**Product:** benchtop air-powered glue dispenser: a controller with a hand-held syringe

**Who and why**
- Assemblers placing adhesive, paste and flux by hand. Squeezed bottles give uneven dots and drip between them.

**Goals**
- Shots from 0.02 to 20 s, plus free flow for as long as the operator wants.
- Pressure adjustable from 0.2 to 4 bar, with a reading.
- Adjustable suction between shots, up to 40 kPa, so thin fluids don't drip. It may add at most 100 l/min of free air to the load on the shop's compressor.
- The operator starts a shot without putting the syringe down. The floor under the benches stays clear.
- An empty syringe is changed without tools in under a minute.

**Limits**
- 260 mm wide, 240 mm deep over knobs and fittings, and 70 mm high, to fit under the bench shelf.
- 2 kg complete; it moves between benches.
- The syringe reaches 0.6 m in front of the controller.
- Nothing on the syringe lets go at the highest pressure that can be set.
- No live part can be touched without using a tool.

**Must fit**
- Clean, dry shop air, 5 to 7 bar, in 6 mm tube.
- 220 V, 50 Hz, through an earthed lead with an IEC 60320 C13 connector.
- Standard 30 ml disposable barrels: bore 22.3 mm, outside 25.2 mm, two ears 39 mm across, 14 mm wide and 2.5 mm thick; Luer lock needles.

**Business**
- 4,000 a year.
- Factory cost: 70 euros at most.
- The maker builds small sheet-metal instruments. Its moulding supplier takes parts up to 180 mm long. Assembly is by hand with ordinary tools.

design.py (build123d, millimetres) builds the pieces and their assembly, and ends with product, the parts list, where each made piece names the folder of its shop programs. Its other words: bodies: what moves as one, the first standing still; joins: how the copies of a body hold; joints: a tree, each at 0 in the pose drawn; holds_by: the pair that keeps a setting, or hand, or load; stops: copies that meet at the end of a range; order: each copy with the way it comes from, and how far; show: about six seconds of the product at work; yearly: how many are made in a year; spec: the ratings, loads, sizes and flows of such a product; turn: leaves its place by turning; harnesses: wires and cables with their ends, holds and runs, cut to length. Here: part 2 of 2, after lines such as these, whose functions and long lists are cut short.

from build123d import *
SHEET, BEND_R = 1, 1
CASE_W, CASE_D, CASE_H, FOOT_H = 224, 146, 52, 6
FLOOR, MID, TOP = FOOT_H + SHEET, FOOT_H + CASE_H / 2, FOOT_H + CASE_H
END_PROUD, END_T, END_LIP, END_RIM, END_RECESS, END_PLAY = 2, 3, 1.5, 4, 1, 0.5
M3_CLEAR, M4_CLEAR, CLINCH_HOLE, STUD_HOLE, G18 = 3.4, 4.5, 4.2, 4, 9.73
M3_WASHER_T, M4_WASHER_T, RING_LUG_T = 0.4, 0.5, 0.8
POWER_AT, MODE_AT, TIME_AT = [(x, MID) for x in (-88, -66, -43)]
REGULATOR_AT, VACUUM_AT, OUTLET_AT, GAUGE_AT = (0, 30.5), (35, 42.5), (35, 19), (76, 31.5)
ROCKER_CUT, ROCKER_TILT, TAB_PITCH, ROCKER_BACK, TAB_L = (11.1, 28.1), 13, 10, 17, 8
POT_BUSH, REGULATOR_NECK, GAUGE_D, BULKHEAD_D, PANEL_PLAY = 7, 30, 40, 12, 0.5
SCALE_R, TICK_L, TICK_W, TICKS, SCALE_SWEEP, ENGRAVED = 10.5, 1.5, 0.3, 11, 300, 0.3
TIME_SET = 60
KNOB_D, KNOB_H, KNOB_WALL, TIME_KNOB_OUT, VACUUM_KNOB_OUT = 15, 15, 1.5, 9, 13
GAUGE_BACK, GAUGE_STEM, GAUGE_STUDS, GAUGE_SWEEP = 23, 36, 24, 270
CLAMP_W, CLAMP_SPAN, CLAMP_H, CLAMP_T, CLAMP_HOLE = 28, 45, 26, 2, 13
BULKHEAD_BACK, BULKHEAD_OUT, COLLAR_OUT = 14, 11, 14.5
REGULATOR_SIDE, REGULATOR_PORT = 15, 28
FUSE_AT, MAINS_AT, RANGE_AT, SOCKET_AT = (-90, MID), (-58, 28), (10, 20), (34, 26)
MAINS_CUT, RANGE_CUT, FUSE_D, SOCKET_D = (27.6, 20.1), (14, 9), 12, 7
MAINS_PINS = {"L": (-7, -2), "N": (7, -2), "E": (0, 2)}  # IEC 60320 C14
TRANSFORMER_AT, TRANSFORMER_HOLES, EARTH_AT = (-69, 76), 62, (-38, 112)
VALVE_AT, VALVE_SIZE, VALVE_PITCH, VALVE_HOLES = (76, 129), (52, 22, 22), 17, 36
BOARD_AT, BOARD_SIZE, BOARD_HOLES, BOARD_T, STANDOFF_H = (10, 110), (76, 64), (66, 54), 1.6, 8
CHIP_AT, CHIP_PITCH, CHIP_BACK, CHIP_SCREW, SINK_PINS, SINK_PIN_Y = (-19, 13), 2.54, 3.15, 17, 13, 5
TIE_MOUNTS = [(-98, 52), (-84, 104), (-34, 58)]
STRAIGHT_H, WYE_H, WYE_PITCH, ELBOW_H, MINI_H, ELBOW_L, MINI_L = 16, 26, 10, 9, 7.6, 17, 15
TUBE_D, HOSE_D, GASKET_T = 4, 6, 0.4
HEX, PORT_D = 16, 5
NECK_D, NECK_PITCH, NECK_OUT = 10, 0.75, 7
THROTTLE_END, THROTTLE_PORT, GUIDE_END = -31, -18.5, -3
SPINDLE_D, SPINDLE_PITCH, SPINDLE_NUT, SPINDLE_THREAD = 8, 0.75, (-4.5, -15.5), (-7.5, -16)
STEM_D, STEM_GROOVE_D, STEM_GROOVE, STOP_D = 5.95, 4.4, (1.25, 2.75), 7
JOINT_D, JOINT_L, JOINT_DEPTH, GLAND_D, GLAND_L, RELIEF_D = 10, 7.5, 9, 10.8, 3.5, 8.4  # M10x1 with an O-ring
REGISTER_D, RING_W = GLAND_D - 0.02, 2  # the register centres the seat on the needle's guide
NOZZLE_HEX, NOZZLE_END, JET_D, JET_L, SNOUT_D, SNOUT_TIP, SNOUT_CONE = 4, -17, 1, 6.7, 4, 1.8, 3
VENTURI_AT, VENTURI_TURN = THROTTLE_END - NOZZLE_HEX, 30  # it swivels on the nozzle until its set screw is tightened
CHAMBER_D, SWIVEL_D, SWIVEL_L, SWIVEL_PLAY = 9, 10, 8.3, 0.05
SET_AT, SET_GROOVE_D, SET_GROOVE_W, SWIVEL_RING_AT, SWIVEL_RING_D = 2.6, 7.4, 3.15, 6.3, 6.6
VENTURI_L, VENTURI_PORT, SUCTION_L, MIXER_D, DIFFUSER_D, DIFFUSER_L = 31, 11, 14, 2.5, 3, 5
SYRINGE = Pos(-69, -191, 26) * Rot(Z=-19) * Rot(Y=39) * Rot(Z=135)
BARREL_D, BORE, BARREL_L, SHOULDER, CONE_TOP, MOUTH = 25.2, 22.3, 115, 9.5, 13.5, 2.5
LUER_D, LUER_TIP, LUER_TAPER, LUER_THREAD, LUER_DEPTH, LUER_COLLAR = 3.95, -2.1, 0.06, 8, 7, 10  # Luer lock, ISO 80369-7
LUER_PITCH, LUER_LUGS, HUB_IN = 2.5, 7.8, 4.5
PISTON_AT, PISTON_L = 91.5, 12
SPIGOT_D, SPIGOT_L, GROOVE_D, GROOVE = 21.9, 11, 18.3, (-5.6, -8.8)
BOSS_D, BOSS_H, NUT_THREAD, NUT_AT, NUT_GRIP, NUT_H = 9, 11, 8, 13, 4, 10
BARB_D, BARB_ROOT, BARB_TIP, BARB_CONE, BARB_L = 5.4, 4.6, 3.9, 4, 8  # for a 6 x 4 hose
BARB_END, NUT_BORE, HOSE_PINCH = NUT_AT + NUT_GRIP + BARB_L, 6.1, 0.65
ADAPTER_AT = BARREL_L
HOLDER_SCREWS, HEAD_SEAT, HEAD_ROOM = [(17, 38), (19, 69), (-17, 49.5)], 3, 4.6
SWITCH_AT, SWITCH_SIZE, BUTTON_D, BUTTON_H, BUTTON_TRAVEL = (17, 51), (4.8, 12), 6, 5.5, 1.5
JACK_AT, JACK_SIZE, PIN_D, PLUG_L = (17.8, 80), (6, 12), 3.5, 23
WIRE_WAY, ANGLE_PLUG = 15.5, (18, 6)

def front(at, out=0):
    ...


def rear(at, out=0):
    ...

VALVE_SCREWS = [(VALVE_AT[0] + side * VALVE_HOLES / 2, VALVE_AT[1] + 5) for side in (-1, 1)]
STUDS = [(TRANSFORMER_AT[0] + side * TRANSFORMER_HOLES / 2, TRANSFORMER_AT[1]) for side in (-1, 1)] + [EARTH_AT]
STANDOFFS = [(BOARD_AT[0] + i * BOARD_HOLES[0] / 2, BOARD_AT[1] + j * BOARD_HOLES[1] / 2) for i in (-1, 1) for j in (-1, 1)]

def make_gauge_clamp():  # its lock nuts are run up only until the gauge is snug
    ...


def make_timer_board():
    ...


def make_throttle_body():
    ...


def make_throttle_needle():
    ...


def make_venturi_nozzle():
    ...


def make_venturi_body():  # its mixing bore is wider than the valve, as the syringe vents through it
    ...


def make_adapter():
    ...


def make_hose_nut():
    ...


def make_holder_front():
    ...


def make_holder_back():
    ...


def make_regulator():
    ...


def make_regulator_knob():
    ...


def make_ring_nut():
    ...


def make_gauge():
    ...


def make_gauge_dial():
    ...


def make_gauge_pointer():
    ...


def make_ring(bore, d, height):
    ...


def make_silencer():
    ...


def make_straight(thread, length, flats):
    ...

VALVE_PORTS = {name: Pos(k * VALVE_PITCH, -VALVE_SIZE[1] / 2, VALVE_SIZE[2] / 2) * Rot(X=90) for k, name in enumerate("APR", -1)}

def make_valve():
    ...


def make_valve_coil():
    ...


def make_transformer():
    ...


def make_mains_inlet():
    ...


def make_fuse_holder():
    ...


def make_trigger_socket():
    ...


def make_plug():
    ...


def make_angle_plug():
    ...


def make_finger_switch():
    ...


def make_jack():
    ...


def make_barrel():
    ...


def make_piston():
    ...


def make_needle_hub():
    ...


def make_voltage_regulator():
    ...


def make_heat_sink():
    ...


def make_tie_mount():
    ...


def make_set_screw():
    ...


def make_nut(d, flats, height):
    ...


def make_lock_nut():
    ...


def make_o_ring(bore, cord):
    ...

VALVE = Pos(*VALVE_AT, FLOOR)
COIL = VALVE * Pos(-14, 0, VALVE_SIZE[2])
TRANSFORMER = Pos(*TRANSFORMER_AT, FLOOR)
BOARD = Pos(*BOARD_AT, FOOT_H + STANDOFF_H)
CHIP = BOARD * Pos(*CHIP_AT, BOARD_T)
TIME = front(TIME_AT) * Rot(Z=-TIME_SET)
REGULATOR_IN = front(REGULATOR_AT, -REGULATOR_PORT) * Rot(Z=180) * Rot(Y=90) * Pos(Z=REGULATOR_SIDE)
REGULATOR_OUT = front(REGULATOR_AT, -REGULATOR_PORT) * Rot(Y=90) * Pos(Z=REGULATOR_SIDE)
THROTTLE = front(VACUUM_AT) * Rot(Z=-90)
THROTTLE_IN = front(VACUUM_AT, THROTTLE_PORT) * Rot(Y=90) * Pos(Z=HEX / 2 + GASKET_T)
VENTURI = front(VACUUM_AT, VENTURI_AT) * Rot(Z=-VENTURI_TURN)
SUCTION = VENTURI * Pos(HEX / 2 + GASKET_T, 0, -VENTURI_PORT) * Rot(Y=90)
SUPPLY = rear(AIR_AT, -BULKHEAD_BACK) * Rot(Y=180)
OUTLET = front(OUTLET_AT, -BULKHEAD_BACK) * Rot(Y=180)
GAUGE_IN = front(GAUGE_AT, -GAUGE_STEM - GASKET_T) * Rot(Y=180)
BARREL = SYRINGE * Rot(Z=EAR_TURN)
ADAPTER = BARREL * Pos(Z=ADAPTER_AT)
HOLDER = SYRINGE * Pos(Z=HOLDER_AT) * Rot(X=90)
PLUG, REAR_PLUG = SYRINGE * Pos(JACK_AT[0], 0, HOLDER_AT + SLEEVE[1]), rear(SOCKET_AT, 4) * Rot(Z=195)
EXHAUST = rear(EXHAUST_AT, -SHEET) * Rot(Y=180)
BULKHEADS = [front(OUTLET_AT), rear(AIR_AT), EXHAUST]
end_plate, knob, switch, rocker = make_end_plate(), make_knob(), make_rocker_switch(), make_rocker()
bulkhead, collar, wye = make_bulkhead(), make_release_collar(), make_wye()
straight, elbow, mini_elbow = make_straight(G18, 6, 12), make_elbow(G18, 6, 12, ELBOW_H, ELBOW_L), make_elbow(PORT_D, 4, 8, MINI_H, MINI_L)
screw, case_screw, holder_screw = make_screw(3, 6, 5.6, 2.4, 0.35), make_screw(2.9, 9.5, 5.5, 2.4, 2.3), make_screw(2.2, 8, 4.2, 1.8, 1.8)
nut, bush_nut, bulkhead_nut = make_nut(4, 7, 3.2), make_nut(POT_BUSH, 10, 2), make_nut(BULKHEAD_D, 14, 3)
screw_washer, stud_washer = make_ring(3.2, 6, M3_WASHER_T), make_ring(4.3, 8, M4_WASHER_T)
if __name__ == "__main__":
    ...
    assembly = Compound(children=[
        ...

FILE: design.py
        TIME * Pos(Z=TIME_KNOB_OUT) * knob,  # Knob-1
        front(REGULATOR_AT) * make_regulator(),  # Regulator-1
        front(REGULATOR_AT) * make_regulator_knob(),  # Regulator knob-1
        front(REGULATOR_AT) * make_ring_nut(),  # Ring nut-1
        *[place * elbow for place in (REGULATOR_IN, REGULATOR_OUT)],  # Elbow
        THROTTLE * make_throttle_body(),  # Throttle body-1
        front(VACUUM_AT) * make_throttle_needle(),  # Throttle needle-1
        front(VACUUM_AT, sum(STEM_GROOVE) / 2) * make_o_ring(4.2, 1),  # Stem O-ring-1
        front(VACUUM_AT) * make_nut(NECK_D, 14, 3),  # Throttle nut-1
        front(VACUUM_AT, VACUUM_KNOB_OUT) * knob,  # Knob-2
        THROTTLE * Pos(Z=THROTTLE_END) * make_venturi_nozzle(),  # Venturi nozzle-1
        VENTURI * Rot(Z=-90) * make_venturi_body(),  # Venturi body-1
        THROTTLE * Pos(Z=THROTTLE_END + GLAND_L - RING_W / 2) * make_o_ring(8, 1.5),  # Nozzle O-ring-1
        VENTURI * Pos(Z=-SWIVEL_RING_AT) * make_o_ring(6.5, 1.5),  # Venturi O-ring-1
        VENTURI * Pos(SET_GROOVE_D / 2 + 5, 0, -SET_AT) * Rot(Y=90) * make_set_screw(),  # Set screw-1
        *[place * mini_elbow for place in (THROTTLE_IN, SUCTION)],  # Mini elbow
        front(GAUGE_AT) * make_gauge(),  # Gauge-1
        front(GAUGE_AT) * make_gauge_dial(),  # Gauge dial-1
        front(GAUGE_AT) * Rot(Z=GAUGE_SWEEP / 2) * make_gauge_pointer(),  # Gauge pointer-1
        front(GAUGE_AT, 4) * make_ring(0, 38, 1),  # Gauge window-1
        front(GAUGE_AT, -SHEET) * make_gauge_clamp(),  # Gauge clamp-1
        *[front(GAUGE_AT, -SHEET - CLAMP_H) * Pos(Y=side * GAUGE_STUDS / 2) * Rot(X=180) * make_lock_nut() for side in (-1, 1)],  # Gauge nut
        GAUGE_IN * make_straight(PORT_D, 4, 8),  # Gauge connector-1
        *[place * Rot(X=180) * make_ring(PORT_D, 8, GASKET_T + 0.1) for place in (THROTTLE_IN, SUCTION, GAUGE_IN)],  # Port gasket
        *[place * bulkhead for place in BULKHEADS],  # Bulkhead fitting
        *[place * collar for place in BULKHEADS],  # Release collar
        *[place * bulkhead_nut for place in BULKHEADS],  # Panel nut
        EXHAUST * Pos(Z=-BULKHEAD_BACK) * Rot(Y=180) * make_silencer(),  # Silencer-1
        *[place * wye for place in (SUPPLY, VALVE * VALVE_PORTS["P"])],  # Branch fitting
        *[place * straight for place in (OUTLET, VALVE * VALVE_PORTS["A"], VALVE * VALVE_PORTS["R"])],  # Straight fitting
        VALVE * make_valve(),  # Solenoid valve-1
        COIL * make_valve_coil(),  # Valve coil-1
        *[Pos(*at, FOOT_H - M3_WASHER_T) * screw_washer for at in VALVE_SCREWS],  # Valve washer
        *[Pos(*at, FOOT_H - M3_WASHER_T) * Rot(X=180) * screw for at in VALVE_SCREWS],  # Valve screw
        TRANSFORMER * make_transformer(),  # Transformer-1
        *[Pos(*at, FLOOR + 1) * stud_washer for at in STUDS[:2]],  # Transformer washer
        *[Pos(*at, FLOOR + 1 + M4_WASHER_T) * nut for at in STUDS[:2]],  # Transformer nut
        *[Pos(*EARTH_AT, FLOOR + z) * stud_washer for z in (0, M4_WASHER_T + RING_LUG_T)],  # Toothed washer
        Pos(*EARTH_AT, FLOOR + 2 * M4_WASHER_T + RING_LUG_T) * nut,  # Earth nut-1
        rear(MAINS_AT) * make_mains_inlet(),  # Mains inlet-1
        rear(FUSE_AT) * make_fuse_holder(),  # Fuse holder-1
        rear(FUSE_AT, -SHEET) * Rot(X=180) * bulkhead_nut,  # Panel nut-4
        rear(SOCKET_AT) * make_trigger_socket(),  # Trigger socket-1
        rear(SOCKET_AT) * bush_nut,  # Bush nut-2
        BOARD * make_timer_board(),  # Timer board-1
        *[Pos(*at, FOOT_H + STANDOFF_H + BOARD_T) * screw for at in STANDOFFS],  # Board screw
        CHIP * make_voltage_regulator(),  # Voltage regulator-1
        CHIP * make_heat_sink(),  # Heat sink-1
        CHIP * Pos(0, CHIP_BACK - 1.3, CHIP_SCREW) * Rot(X=90) * screw,  # Sink screw-1
        *[Pos(*at, FLOOR) * make_tie_mount() for at in TIE_MOUNTS],  # Tie mount
        BARREL * make_barrel(),  # Barrel-1
        BARREL * Pos(Z=PISTON_AT) * make_piston(),  # Piston-1
        ADAPTER * make_adapter(),  # Adapter-1
        ADAPTER * Pos(Z=sum(GROOVE) / 2) * make_o_ring(18, 2.5),  # Adapter O-ring-1
        ADAPTER * Pos(Z=NUT_AT) * make_hose_nut(),  # Hose nut-1
        BARREL * make_needle_hub(),  # Needle hub-1
        BARREL * Pos(Z=-26) * make_ring(0.6, 0.9, 19),  # Needle tube-1
        HOLDER * make_holder_front(),  # Holder front-1
        HOLDER * make_holder_back(),  # Holder back-1
        *[HOLDER * Pos(*at, -HEAD_SEAT) * Rot(X=180) * holder_screw for at in HOLDER_SCREWS],  # Holder screw
        HOLDER * Pos(SWITCH_AT) * make_finger_switch(),  # Finger switch-1
        HOLDER * Pos(SWITCH_AT) * Rot(Y=90) * make_ring(0, BUTTON_D, SWITCH_SIZE[0] / 2 + BUTTON_H),  # Button-1
        HOLDER * Pos(JACK_AT) * make_jack(),  # Jack-1
        PLUG * make_plug(),  # Plug-1
        REAR_PLUG * make_angle_plug(),  # Angle plug-1
    ])


def point(place, x=0, y=0, z=0):
    return list((place * Pos(x, y, z)).position)


def way(place, x=0, y=0, z=0):
    return list((place * Pos(x, y, z)).position - place.position)


def copies(name, count):
    return [f"{name}-{k + 1}" for k in range(count)]


def thread(male, d, pitch, z0, z1, place=Pos()):
    return {"male": male, "d": d, "pitch": pitch, "from": point(place, z=z0), "to": point(place, z=z1)}


def made(folder, material, finish, **more):
    return {"folder": folder, "material": material, "finish": finish, **more}


def bought(name, material, finish, grams, *threads):
    return {"bought": name, "material": material, "finish": finish, "grams": grams, "threads": list(threads)}


def put(names, side, travel=30):
    return {"put": names if isinstance(names, list) else [names], "from": side, "travel": travel}


def group(name, first, *steps):
    return {"group": name, "steps": [{"put": first}, *steps]}


def mouth(copy, place, x=0, z=0, out=(0, 0, 1)):
    return {"on": copy, "by": "fitting", "at": point(place, x, 0, z), "out": way(place, *out)}


def tag(copy, by, place, x, y, z, **more):
    """A terminal at the back of a panel part."""
    return {"on": copy, "by": by, "at": point(place, x, y, z), "out": way(place, z=-1), "row": way(place, x=1), **more}


def hose(name, start, end, length, *points, d=TUBE_D, kind="clear PU hose 4x2.5", after="Bush nut-2"):
    return {"name": name, "after": after, "ends": {"a": start, "b": end}, "runs": [["a", length, *map(list, points), "b"]],
            "cables": [{"kind": kind, "d": d, "from": "a", "to": "b"}]}


UP, DOWN, LEFT, RIGHT, FORE, AFT = [0, 0, 1], [0, 0, -1], [-1, 0, 0], [1, 0, 0], [0, -1, 0], [0, 1, 0]
ALONG = way(SYRINGE, z=1)
POWER_SWITCH = "snap-in rocker switch 30.5 x 13.5, on-off, 250 V 6 A, red with neon lamp, for 1.2 panel"
MODE_SWITCH = "snap-in rocker switch 30.5 x 13.5, changeover, green, for 1.2 panel"
POT = "potentiometer 250k linear, 16 mm, locating lug, 6 mm knurled shaft"
REGULATOR = "panel air pressure regulator G1/8, relieving, 0.1 to 5.5 bar, with fixed stop at 4 bar, locking knob"
GAUGE = "panel pressure gauge 40 mm, 0 to 10 bar, rear port M5"
BULKHEAD = "bulkhead push-in fitting 6 mm to G1/8 female"
SOLENOID = "solenoid valve 3/2 G1/8, vacuum to 7 bar, Cv 0.18, coil 12 V 2.5 W"
DISPOSABLE = "dispensing syringe barrel 30 cc, Luer lock, with wiper piston, 6.9 bar"
NEEDLE = "dispensing needle 20 G x 13, Luer lock"
FINGER_SWITCH = "momentary push switch 12 x 8, sprung, 4 N"
G18_MALE = thread(True, G18, 0.907, 0, -6)
THREADS = {
    "adapter": [thread(True, NUT_THREAD, 0.75, NUT_AT, NUT_AT + NUT_GRIP)],
    "hose_nut": [thread(False, NUT_THREAD, 0.75, 0, NUT_GRIP + 0.5)]}


def header(ref):
    return {"board": "Timer board-1", "ref": ref}


def tie(number, along):
    return {"tie": f"Tie mount-{number}", "at": [*TIE_MOUNTS[number - 1], FLOOR + 6.2], "along": along}


def leads(copy, place, x, y, z, out, row):
    return {"on": copy, "by": "lead", "at": point(place, x, y, z), "out": out, "row": row, "pitch": 4}


HARNESSES = [
    {"name": "Earth", "after": "Toothed washer-1",
     "ends": {"inlet": tag("Mains inlet-1", "spade 4.8", rear(MAINS_AT), *MAINS_PINS["E"], -17),
              "stud": {"on": "Earth stud-1", "by": "ring M4", "at": [*EARTH_AT, FLOOR + M4_WASHER_T], "out": FORE, "row": UP}},
     "runs": [["inlet", 55, "stud"]], "wires": [["PE", "inlet.1", "stud.1", "0.75 mm2 green-yellow"]]},
    {"name": "Mains", "after": "Earth nut-1",
     "ends": {"inlet": tag("Mains inlet-1", "spade 4.8", rear(MAINS_AT), 0, -2, -17, pins={pin: point(rear(MAINS_AT), *MAINS_PINS[pin], -17) for pin in "LN"}),
              "fuse": tag("Fuse holder-1", "solder", rear(FUSE_AT) * Rot(Z=90), 2.2, 0, -29, pitch=4.4),
              "switch": tag("Power switch-1", "spade 4.8", front(POWER_AT) * Rot(Z=90), 0, 0, -ROCKER_BACK - 1, pitch=TAB_PITCH),
              "primary": leads("Transformer-1", TRANSFORMER, 10, 17, 24, AFT, RIGHT)},
     "holds": {"t1": tie(1, AFT), "t2": tie(2, RIGHT)},
     "runs": [["inlet", 37, "t2", 70, [-100, 92, 18], [-100, 76, 21], "t1", 35, "switch"], ["fuse", 34, "t2"], ["primary", 66, "t2"]],
     "wires": [["L", "inlet.L", "fuse.1", "AWG20 brown 600 V", 0.1], ["L fused", "fuse.2", "switch.1", "AWG20 brown 600 V", 0.1],
               ["L switched", "switch.2", "primary.1", "AWG20 brown 600 V", 0.1], ["N", "inlet.N", "primary.2", "AWG20 blue 600 V", 0.1],
               ["N", "inlet.N", "switch.3", "AWG20 blue 600 V", 0.01]]},
    {"name": "Low voltage", "after": "Bush nut-2",
     "ends": {"secondary": leads("Transformer-1", TRANSFORMER, 8, -17, 13, FORE, RIGHT), "ac": header("J1"), "drive": header("J5"),
              "mode": tag("Mode switch-1", "spade 4.8", front(MODE_AT) * Rot(Z=90), 0, 0, -ROCKER_BACK - 1, pitch=TAB_PITCH),
              "pot": tag("Potentiometer-1", "solder", front(TIME_AT), 0, -11.5, -11, pitch=5), "time": header("RV1")},
     "holds": {"t3": tie(3, AFT)},
     "runs": [["mode", 55, "t3", 60, "drive"], ["secondary", 40, "t3", 70, "ac"], ["pot", 50, "t3", 65, "time"]],
     "wires": [*[[f"AC{pin}", f"secondary.{pin}", f"ac.{pin}", "AWG22 white", 0.5] for pin in (1, 2)],
               *[[net, f"mode.{pin}", f"drive.{pin}", f"AWG22 {colour}", 0.01] for pin, net, colour in ((1, "HOLD", "green"), (2, "GND", "black"), (3, "RESET", "red"))],
               *[[net, f"pot.{pin}", f"time.{pin}", f"AWG26 {colour}", 0.01] for pin, net, colour in ((1, "+12V", "red"), (2, "POT", "yellow"), (3, "POT", "yellow"))]]},
    {"name": "Valve", "after": "Bush nut-2", "ends": {"coil": leads("Valve coil-1", COIL, 0, -11, 10, FORE, RIGHT), "board": header("J2")},
     "runs": [["coil", 45, "board"]], "wires": [["+12V", "coil.1", "board.1", "AWG24 red", 0.21], ["COIL", "coil.2", "board.2", "AWG24 black", 0.21]]},
    {"name": "Trigger socket", "after": "Bush nut-2",
     "ends": {"socket": tag("Trigger socket-1", "solder", rear(SOCKET_AT), 0, 0, -17, pitch=5), "board": header("J3")},
     "runs": [["socket", 35, "board"]], "wires": [["BUTTON", "socket.1", "board.1", "AWG26 white", 0.01], ["GND", "socket.2", "board.2", "AWG26 black", 0.01]]},
    {"name": "Finger switch", "after": "Jack-1",
     "ends": {name: {"on": copy, "by": "solder", "at": point(HOLDER, WIRE_WAY, at[1] + 8 * side), "out": way(HOLDER, y=side), "row": way(HOLDER, z=1), "pitch": 2.2}
              for name, copy, at, side in (("switch", "Finger switch-1", SWITCH_AT, 1), ("jack", "Jack-1", JACK_AT, -1))},
     "runs": [["switch", 12, "jack"]], "wires": [["BUTTON", "switch.1", "jack.1", "AWG30 white", 0.01], ["GND", "switch.2", "jack.2", "AWG30 black", 0.01]]},
    {"name": "Trigger lead",  # it outreaches the hose; the spare length lies behind the case
     "ends": {"hand": {"on": "Jack-1", "drawn": "Plug-1", "by": "barrel", "at": point(PLUG, z=PLUG_L), "out": ALONG},
              "case": {"on": "Trigger socket-1", "drawn": "Angle plug-1", "by": "barrel",
                       "at": point(REAR_PLUG, ANGLE_PLUG[0], 0, ANGLE_PLUG[1]), "out": way(REAR_PLUG, x=1)}},
     "runs": [["hand", 1050, [-9, -194, 122], [-2, -198, 131], [8, -208, 133], [22, -209, 127], [46, -201, 110], [87, -180, 80], [110, -152, 55],
               [116, -111, 15], [130, -71, 3], [125, -48, 2], [115, -29, 2], [130, -2, 2], [161, 51, 2], [160, 120, 2], [156, 175, 2], [120, 192, 2],
               [30, 172, 2], [-25, 160, 2], [-48, 138, 2], [-25, 122, 2], [30, 150, 2], [100, 180, 2], [128, 173, 2], [114, 157, 2], [85, 156, 10], "case"]],
     "cables": [{"kind": "2x0.14 black flex cable", "d": 2.6, "from": "hand", "to": "case",
                 "cores": [["BUTTON", "1", "1", "white", 0.01], ["GND", "2", "2", "black", 0.01]]}]},
    hose("Supply to regulator", mouth("Branch fitting-1", SUPPLY, -WYE_PITCH / 2, WYE_H), mouth("Elbow-1", REGULATOR_IN, ELBOW_L, ELBOW_H, RIGHT),
         152, (60, 84, 49), (5, 80, 49)),
    hose("Supply to throttle", mouth("Branch fitting-1", SUPPLY, WYE_PITCH / 2, WYE_H), mouth("Mini elbow-1", THROTTLE_IN, MINI_L, MINI_H, RIGHT),
         92, (72, 66, 44)),
    hose("Regulator to valve", mouth("Elbow-2", REGULATOR_OUT, ELBOW_L, ELBOW_H, RIGHT), mouth("Branch fitting-2", VALVE * VALVE_PORTS["P"], -WYE_PITCH / 2, WYE_H), 75),
    hose("Gauge line", mouth("Gauge connector-1", GAUGE_IN, 0, STRAIGHT_H), mouth("Branch fitting-2", VALVE * VALVE_PORTS["P"], WYE_PITCH / 2, WYE_H), 44),
    hose("Valve to outlet", mouth("Straight fitting-2", VALVE * VALVE_PORTS["A"], 0, STRAIGHT_H), mouth("Straight fitting-1", OUTLET, 0, STRAIGHT_H), 80),
    hose("Valve to venturi", mouth("Straight fitting-3", VALVE * VALVE_PORTS["R"], 0, STRAIGHT_H), mouth("Mini elbow-2", SUCTION, MINI_L, MINI_H, RIGHT), 76, (68, 78, 35)),
    hose("Exhaust", mouth("Venturi body-1", VENTURI, 0, BARB_L - VENTURI_L, DOWN), mouth("Release collar-3", EXHAUST, 0, COLLAR_OUT), 78,
         d=HOSE_D, kind="clear PU hose 6x4"),
    hose("Syringe hose", mouth("Release collar-1", BULKHEADS[0], 0, COLLAR_OUT), mouth("Adapter-1", ADAPTER, 0, NUT_AT + NUT_H), 800,
         (48, -54, 13), (71, -83, 6), (115, -127, 3), (130, -155, 3), (124, -179, 3), (103, -182, 3), (73, -134, 3), (64, -99, 10), (70, -78, 18), (96, -68, 26),
         (127, -81, 30), (149, -116, 32), (157, -165, 40), (154, -217, 62), (146, -243, 100), (119, -241, 130), (78, -235, 152), (37, -231, 158),
         d=HOSE_D, kind="clear PU hose 6x4", after="Angle plug-1")]

product = {
    "name": "Pneumatic glue dispenser controller",
    "yearly": 4000,
    "pieces": {
        "Chassis": made("chassis", "steel DC01", "#33323d paint"),
        "Cover ledge": made("cover_ledge", "steel DC01", "#33323d paint"),
        "Cover": made("cover", "steel DC01", "#33323d paint"),
        "End plate": made("end_plate", "ABS V0", "#2e2d38 plastic"),
        "Label": made("label", "PET", "#f7ac1e plastic"),
        "Knob": made("knob", "ABS", "black plastic"),
        "Gauge clamp": made("gauge_clamp", "galvanised steel DX51D", "zinc steel"),
        "Timer board": made("timer_board", "FR4", "green plastic"),
        "Throttle body": made("throttle_body", "brass C360", "brass", threads=[
            thread(True, NECK_D, NECK_PITCH, NECK_OUT, 0), thread(False, SPINDLE_D, SPINDLE_PITCH, *SPINDLE_NUT),
            thread(False, JOINT_D, 1, THROTTLE_END + GLAND_L, THROTTLE_END + JOINT_DEPTH),
            thread(False, PORT_D, 0.8, HEX / 2, 4, Pos(Z=THROTTLE_PORT) * Rot(X=-90))]),
        "Throttle needle": made("throttle_needle", "brass C360", "brass", threads=[thread(True, SPINDLE_D, SPINDLE_PITCH, *SPINDLE_THREAD)]),
        "Venturi nozzle": made("venturi_nozzle", "brass C360", "brass", threads=[thread(True, JOINT_D, 1, GLAND_L, JOINT_L)]),
        "Venturi body": made("venturi_body", "brass C360", "brass", threads=[
            thread(False, 3, 0.5, HEX / 2, SWIVEL_D / 2, Pos(Z=-SET_AT) * Rot(X=-90)),
            thread(False, PORT_D, 0.8, HEX / 2, 4, Pos(Z=-VENTURI_PORT) * Rot(X=-90))]),
        "Adapter": made("adapter", "acetal (POM)", "#0b7a4b plastic", threads=THREADS["adapter"]),
        "Hose nut": made("hose_nut", "acetal (POM)", "#0b7a4b plastic", threads=THREADS["hose_nut"]),
        "Holder front": made("holder_front", "PP", "translucent white plastic", flexible=True),
        "Holder back": made("holder_back", "PP", "translucent white plastic", flexible=True),
        "Power switch": bought(POWER_SWITCH, "PA6", "black plastic", 6),
        "Power rocker": bought(POWER_SWITCH, "PC", "#b8202e plastic", 1),
        "Mode switch": bought(MODE_SWITCH, "PA6", "black plastic", 6),
        "Mode rocker": bought(MODE_SWITCH, "PC", "#12a08c plastic", 1),
        "Potentiometer": bought(POT, "steel", "zinc steel", 7, thread(True, POT_BUSH, 0.75, 6, -SHEET)),
        "Pot shaft": bought(POT, "aluminium", "aluminium", 2),
        "Pot washer": bought("panel washer 7.2 x 12 x 0.5", "steel", "zinc steel", 0.3),
        "Bush nut": bought("panel nut M7x0.75", "steel", "zinc steel", 1, thread(False, POT_BUSH, 0.75, 0, 2)),
        "Regulator": bought(REGULATOR, "aluminium", "black paint", 120, thread(True, REGULATOR_NECK, 1.5, 11, -SHEET), *[
            thread(False, G18, 0.907, REGULATOR_SIDE, REGULATOR_SIDE - 8.5, Pos(Z=-REGULATOR_PORT) * Rot(Y=turn)) for turn in (90, -90)]),
        "Regulator knob": bought(REGULATOR, "acetal (POM)", "black plastic", 10),
        "Ring nut": bought("knurled panel ring nut M30x1.5", "acetal (POM)", "black plastic", 4, thread(False, REGULATOR_NECK, 1.5, 0, 9)),
        "Throttle nut": bought("panel nut M10x0.75", "brass", "brass", 2, thread(False, NECK_D, NECK_PITCH, 0, 3)),
        "Gauge": bought(GAUGE, "steel", "chrome", 60, thread(False, PORT_D, 0.8, -GAUGE_STEM, 6 - GAUGE_STEM), *[
            thread(True, 4, 0.7, -GAUGE_BACK, -GAUGE_BACK - 10, Pos(Y=side * GAUGE_STUDS / 2)) for side in (-1, 1)]),
        "Gauge dial": bought(GAUGE, "aluminium", "#9a98ae paint", 2),
        "Gauge pointer": bought(GAUGE, "aluminium", "black paint", 0.1),
        "Gauge window": bought(GAUGE, "PC", "clear", 1),
        "Bulkhead fitting": bought(BULKHEAD, "brass", "brass", 18, thread(True, BULKHEAD_D, 1, 8, -SHEET),
                                   thread(False, G18, 0.907, -BULKHEAD_BACK, 8.5 - BULKHEAD_BACK)),
        "Release collar": bought(BULKHEAD, "acetal (POM)", "#1f4fd0 plastic", 0.5),
        "Panel nut": bought("panel nut M12x1", "brass", "brass", 1.3, thread(False, BULKHEAD_D, 1, 0, 3)),
        "Elbow": bought("push-in swivel elbow fitting G1/8 to 4 mm, with thread sealant", "acetal (POM)", "white plastic", 8, G18_MALE),
        "Mini elbow": bought("push-in swivel elbow fitting M5 to 4 mm", "acetal (POM)", "white plastic", 3, thread(True, PORT_D, 0.8, 0, -4)),
        "Branch fitting": bought("push-in swivel Y fitting G1/8 to 2 x 4 mm, with thread sealant", "acetal (POM)", "white plastic", 10, G18_MALE),
        "Straight fitting": bought("push-in fitting G1/8 to 4 mm, with inner hexagon and thread sealant", "brass", "nickel", 8, G18_MALE),
        "Gauge connector": bought("push-in fitting M5 to 4 mm", "brass", "nickel", 4, thread(True, PORT_D, 0.8, 0, -4)),
        "Silencer": bought("sintered bronze silencer G1/8", "sintered bronze", "brass", 7, G18_MALE),
        "Port gasket": bought("sealing washer M5, 5 x 8 x 0.5", "rubber NBR", "black rubber", 0.02),
        "Solenoid valve": bought(SOLENOID, "aluminium", "aluminium", 65, *[thread(False, G18, 0.907, 0, -8.5, port) for port in VALVE_PORTS.values()],
                                 *[thread(False, 3, 0.5, 0, 7, Pos(side * VALVE_HOLES / 2, 5)) for side in (-1, 1)]),
        "Valve coil": bought(SOLENOID, "PA6", "black plastic", 50),
        "Transformer": bought("safety transformer EI48, 220 V to 15 V, 8 VA, with leads and thermal fuse", "steel", "brass", 270),
        "Mains inlet": bought("snap-in mains inlet IEC 60320 C14, for 1.2 panel", "PA6", "black plastic", 10),
        "Fuse holder": bought("panel fuse holder, flatted, with fuse 5 x 20, T 0.08 A 250 V", "PA6", "black plastic", 7, thread(True, FUSE_D, 1, 0, -10)),
        "Trigger socket": bought("panel barrel socket 3.5 x 1.3", "brass", "nickel", 4, thread(True, SOCKET_D, 0.75, 4, -SHEET)),
        "Voltage regulator": bought("voltage regulator L7812, TO-220", "epoxy", "black plastic", 2),
        "Heat sink": bought("TO-220 heat sink 19 x 14 x 25 with solder pins", "aluminium", "aluminium", 8,
                            thread(False, 3, 0.5, CHIP_BACK, CHIP_BACK + 7, Pos(Z=CHIP_SCREW) * Rot(X=-90))),
        "Tie mount": bought("self-adhesive cable tie mount 12 x 12", "PA6", "white plastic", 0.3),
        **{name: bought("toothed lock washer DIN 6798 M4", "steel", "zinc steel", 0.14) for name in ("Toothed washer", "Transformer washer")},
        **{name: bought("toothed lock washer DIN 6798 M3", "steel", "zinc steel", 0.06) for name in ("Cover washer", "Valve washer")},
        "Barrel": bought(DISPOSABLE, "PP", "clear", 13, thread(False, LUER_THREAD, LUER_PITCH, 0, LUER_DEPTH)),  # two starts
        "Piston": bought(DISPOSABLE, "HDPE", "white plastic", 1.2),
        "Needle hub": bought(NEEDLE, "PP", "#e6e4cf plastic", 0.2),
        "Needle tube": bought(NEEDLE, "stainless steel 304", "stainless steel", 0.05),
        "Finger switch": bought(FINGER_SWITCH, "PA6", "#3c4152 plastic", 1),
        "Button": bought(FINGER_SWITCH, "PA6", "black plastic", 0.3),
        "Jack": bought("barrel socket 3.5 x 1.3 with solder lugs", "PA6", "#3c4152 plastic", 1),
        "Plug": bought("moulded barrel plug 3.5 x 1.3", "PVC", "black plastic", 3),
        "Angle plug": bought("moulded right-angle barrel plug 3.5 x 1.3", "PVC", "black plastic", 3),
        "Stem O-ring": {"bought": "ORING 4.2x1", "material": "rubber NBR"},
        "Nozzle O-ring": {"bought": "ORING 8x1.5", "material": "rubber NBR"},
        "Venturi O-ring": {"bought": "ORING 6.5x1.5", "material": "rubber NBR"},
        "Adapter O-ring": {"bought": "ORING 18x2.5", "material": "rubber NBR"},
        "Foot": {"bought": "FOOT 12x6"},
        "Standoff": {"bought": "STANDOFF M3x8"},
        "Clinch nut": {"bought": "CLINCH M3"},
        "Gauge nut": {"bought": "ISO10511 M4"},
        "Set screw": {"bought": "ISO4026 M3x5"},
        "Case screw": {"bought": "TAPPING 2.9x9.5"},
        "Holder screw": {"bought": "TAPPING 2.2x8"},
        **{name: {"bought": "STUD M4x8"} for name in ("Stud", "Earth stud")},
        **{name: {"bought": "ISO7045 M3x6"} for name in ("Cover screw", "Valve screw", "Board screw", "Sink screw")},
        **{name: {"bought": "ISO4032 M4"} for name in ("Transformer nut", "Earth nut")}},
    "bodies": {"frame": ["Chassis-1"], "power rocker": ["Power rocker-1"], "mode rocker": ["Mode rocker-1"], "time knob": ["Pot shaft-1", "Knob-1"],
               "pressure knob": ["Regulator knob-1"], "needle": ["Throttle needle-1", "Stem O-ring-1", "Knob-2"], "pointer": ["Gauge pointer-1"],
               "button": ["Button-1"], "piston": ["Piston-1"]},
    "joins": [
        ["Cover ledge-1", "Chassis-1", "weld"],  # six spot welds, before coating
        *[[name, "Chassis-1", "press"] for name in copies("Stud", 2) + ["Earth stud-1"] + copies("Standoff", 4) + copies("Clinch nut", 2)],
        *[[name, "Chassis-1", "glue"] for name in copies("Foot", 4) + copies("Tie mount", len(TIE_MOUNTS))],
        *[[name, "Chassis-1", "snap"] for name in ("Power switch-1", "Mode switch-1", "Mains inlet-1")],
        *[[name, "Timer board-1", "solder"] for name in ("Voltage regulator-1", "Heat sink-1")],
        *[[name, "Barrel-1", "press"] for name in ("Holder front-1", "Holder back-1")],  # a push fit: the barrel slides out with about 30 N
        ["Throttle body-1", "Venturi nozzle-1", "glue"],  # low-strength thread locker
        ["Label-1", "Cover-1", "glue"], ["Knob-1", "Pot shaft-1", "press"], ["Knob-2", "Throttle needle-1", "press"],
        ["Needle hub-1", "Barrel-1", "press"],  # a Luer taper, twisted on and drawn tight by the hub's lugs in the thread
        ["Plug-1", "Jack-1", "press"], ["Angle plug-1", "Trigger socket-1", "press"]],  # the sockets' contact springs hold the plugs
    "joints": [
        {"name": "power", "type": "hinge", "on": "frame", "moves": "power rocker", "at": point(front(POWER_AT)), "axis": LEFT,
         "range": [0, 2 * ROCKER_TILT], "holds_by": ["Power switch-1", "Power rocker-1"]},
        {"name": "mode", "type": "hinge", "on": "frame", "moves": "mode rocker", "at": point(front(MODE_AT)), "axis": LEFT,
         "range": [0, 2 * ROCKER_TILT], "holds_by": ["Mode switch-1", "Mode rocker-1"]},
        {"name": "time", "type": "hinge", "on": "frame", "moves": "time knob", "at": point(TIME), "axis": AFT,
         "range": [-SCALE_SWEEP / 2 - TIME_SET, SCALE_SWEEP / 2 - TIME_SET], "holds_by": ["Potentiometer-1", "Pot shaft-1"]},
        {"name": "pressure", "type": "turn-slide", "on": "frame", "moves": "pressure knob", "at": point(front(REGULATOR_AT, 20)), "axis": AFT,
         "range": {"slide": [-3, 0], "turn": [0, 1570]}, "holds_by": ["Regulator-1", "Regulator knob-1"]},  # turns only when pulled out, up to the stop at 4 bar
        {"name": "vacuum", "type": "screw", "on": "frame", "moves": "needle", "at": point(front(VACUUM_AT)), "axis": FORE,
         "pitch": SPINDLE_PITCH, "range": [-360, 720], "holds_by": ["Stem O-ring-1", "Throttle body-1"]},
        {"name": "reading", "type": "hinge", "on": "frame", "moves": "pointer", "at": point(front(GAUGE_AT)), "axis": AFT,
         "range": [0, GAUGE_SWEEP], "holds_by": "load"},
        {"name": "trigger", "type": "slide", "on": "frame", "moves": "button", "at": point(HOLDER, *SWITCH_AT), "axis": way(SYRINGE, x=-1),
         "range": [0, BUTTON_TRAVEL], "holds_by": ["Finger switch-1", "Button-1"]},
        {"name": "dose", "type": "slide", "on": "frame", "moves": "piston", "at": point(SYRINGE, z=PISTON_AT), "axis": way(SYRINGE, z=-1),
         "range": [PISTON_AT + PISTON_L + SPIGOT_L - ADAPTER_AT, PISTON_AT - CONE_TOP], "holds_by": "load"}],  # at rest its lips hold it
    "stops": [{"joint": "vacuum", "at": -360, "between": ["Throttle needle-1", "Venturi nozzle-1"]},
              {"joint": "vacuum", "at": 720, "between": ["Throttle needle-1", "Throttle body-1"]},
              {"joint": "dose", "at": PISTON_AT + PISTON_L + SPIGOT_L - ADAPTER_AT, "between": ["Piston-1", "Adapter-1"]},
              {"joint": "dose", "at": PISTON_AT - CONE_TOP, "between": ["Piston-1", "Barrel-1"]}],
    "harnesses": HARNESSES,
    "order": [
        {"put": ["Chassis-1"]}, put("Cover ledge-1", AFT),
        put(copies("Stud", 2) + ["Earth stud-1"] + copies("Standoff", 4), DOWN), put(copies("Clinch nut", 2), FORE),
        put(copies("Foot", 4), DOWN), put(copies("Tie mount", len(TIE_MOUNTS)), UP, 60),
        put("Mains inlet-1", AFT), put("Fuse holder-1", AFT, 35), put("Panel nut-4", FORE, 35),
        put(["Power switch-1", "Power rocker-1"], FORE), put(["Mode switch-1", "Mode rocker-1"], FORE),
        put(["Potentiometer-1", "Pot shaft-1"], AFT), put("Pot washer-1", FORE), put("Bush nut-1", FORE),
        put(["Gauge-1", "Gauge dial-1", "Gauge pointer-1", "Gauge window-1"], FORE, 45),
        put("Gauge clamp-1", AFT, 40), put(copies("Gauge nut", 2), AFT), put("Port gasket-3", AFT), put("Gauge connector-1", AFT),
        group("outlet", ["Bulkhead fitting-1", "Release collar-1"], put("Straight fitting-1", AFT)),
        {"put": ["@outlet"], "path": [[0, 50, 0], [0, 0, 50]]}, put("Panel nut-1", FORE),
        group("needle", ["Throttle needle-1"], put("Stem O-ring-1", FORE)),
        group("nozzle", ["Venturi nozzle-1"], put("Nozzle O-ring-1", FORE), put("Venturi O-ring-1", AFT)),
        group("suck-back", ["Throttle body-1"], put("@needle", AFT, 60), put("@nozzle", AFT), put("Venturi body-1", AFT),
              *[put(name, way(SUCTION, z=1)) for name in ("Set screw-1", "Port gasket-2", "Mini elbow-2")], put("Port gasket-1", RIGHT), put("Mini elbow-1", RIGHT)),
        {"put": ["@suck-back"], "path": [[0, 61, 0], [0, 0, 40]]}, put("Throttle nut-1", FORE),
        group("regulator", ["Regulator-1", "Regulator knob-1"], put("Elbow-1", LEFT), put("Elbow-2", RIGHT)),
        put("@regulator", AFT, 78), put("Ring nut-1", FORE, 50),
        group("air inlet", ["Bulkhead fitting-2", "Release collar-2"], put("Branch fitting-1", FORE)),
        group("valve", ["Solenoid valve-1", "Valve coil-1"], put("Branch fitting-2", FORE), put(["Straight fitting-2", "Straight fitting-3"], FORE)),
        put("@valve", UP, 60), put(copies("Valve washer", 2), DOWN), put(copies("Valve screw", 2), DOWN),
        put("@air inlet", FORE), put("Panel nut-2", AFT),
        put("Transformer-1", UP, 60), put(copies("Transformer washer", 2), UP, 60), put(copies("Transformer nut", 2), UP, 60),
        put("Toothed washer-1", UP, 60), put("Toothed washer-2", UP, 60), put("Earth nut-1", UP, 60),
        group("cooled regulator", ["Heat sink-1"], put("Voltage regulator-1", FORE), put("Sink screw-1", FORE)),
        group("board", ["Timer board-1"], put("@cooled regulator", UP)),
        put("@board", UP, 60), put(copies("Board screw", 4), UP, 60),
        put(["Bulkhead fitting-3", "Release collar-3"], AFT), {"put": ["Panel nut-3"], "path": [[0, -16, 0], [0, 0, 40]]}, put("Silencer-1", AFT),
        {"put": ["Trigger socket-1"], "path": [[0, -6, 0], [0, 0, 40]]}, put("Bush nut-2", AFT),
        put("End plate-1", LEFT), put("End plate-2", RIGHT),
        put(copies("Case screw", 2), DOWN), put(copies("Case screw", 6)[2:], AFT), put(copies("Case screw", 8)[6:], UP),
        put("Cover-1", AFT, 130), put(copies("Cover washer", 2), AFT), put(copies("Cover screw", 2), AFT),
        put("Label-1", UP), put(copies("Knob", 2), FORE),
        group("adapter", ["Adapter-1"], put("Adapter O-ring-1", way(SYRINGE, z=-1)), put("Hose nut-1", ALONG)),  # tightened once the hose is on its barb
        group("syringe", ["Holder back-1"], put(["Finger switch-1", "Button-1"], way(SYRINGE, y=1)), put("Jack-1", way(SYRINGE, y=1)),
              put("Holder front-1", way(SYRINGE, y=1)), put(copies("Holder screw", 3), way(SYRINGE, y=1)), put(["Barrel-1", "Piston-1"], ALONG, 90),
              put(["Needle hub-1", "Needle tube-1"], way(SYRINGE, z=-1)),
              {**put("@adapter", ALONG), "turn": {"at": point(ADAPTER), "axis": ALONG, "angle": 90}},
              {"put": ["Plug-1"], "path": [way(SYRINGE, z=10), way(SYRINGE, x=20)]}),
        put("@syringe", UP), put("Angle plug-1", AFT)],
    "show": [{"move": {"power": 2 * ROCKER_TILT}, "seconds": 0.4}, {"move": {"mode": 2 * ROCKER_TILT}, "seconds": 0.4},
             {"move": {"pressure.slide": -3}, "seconds": 0.2}, {"move": {"pressure.turn": 1080, "reading": 73}, "seconds": 1.2},
             {"move": {"pressure.slide": 0}, "seconds": 0.2}, {"move": {"time": 60, "vacuum": -240}, "seconds": 0.7},
             {"move": {"trigger": BUTTON_TRAVEL}, "seconds": 0.3}, {"move": {"dose": 72}, "seconds": 2.5, "steady": True},
             {"move": {"trigger": 0}, "seconds": 0.3}],

    "spec": {"volts": 220, "watts": 20, "grams": 1750, "size": [CASE_W + 2 * END_T, None, None],
             "mates": [["Bulkhead fitting-1", "push-in 6"], ["Bulkhead fitting-2", "push-in 6"], ["Regulator-1", "G1/8 port"], ["Solenoid valve-1", "G1/8 port"],
                       ["Mains inlet-1", "IEC 60320 C14"], ["Barrel-1", "Luer lock"]],
             "loads": [{"in": "Barrel-1", "bar": 5.5}, {"in": "Throttle body-1", "bar": 7}, {"on": "Adapter-1", "newtons": 215, "way": ALONG, "at": point(ADAPTER)}],
             "work": [{"drive": "dose", "by": "fluid", "out": "dose", "travel": 77, "newtons": 156, "rated": 215}],
             "flows": [{"of": "air", "bar": 7, "in": point(THROTTLE_IN, MINI_L - 2, 0, MINI_H), "out": point(THROTTLE, z=VENTURI_AT - VENTURI_L + 1),
                        "open": {"vacuum": 720}, "shut": {"vacuum": -360}, "bore": JET_D},
                       {"of": "air", "bar": 5.5, "in": point(ADAPTER, z=BARB_END - 1), "out": point(SYRINGE, z=PISTON_AT + 5), "bore": 2},
                       {"of": "glue", "bar": 5.5, "in": point(SYRINGE, z=50), "out": point(SYRINGE, z=-25), "bore": 0.6}]},
}
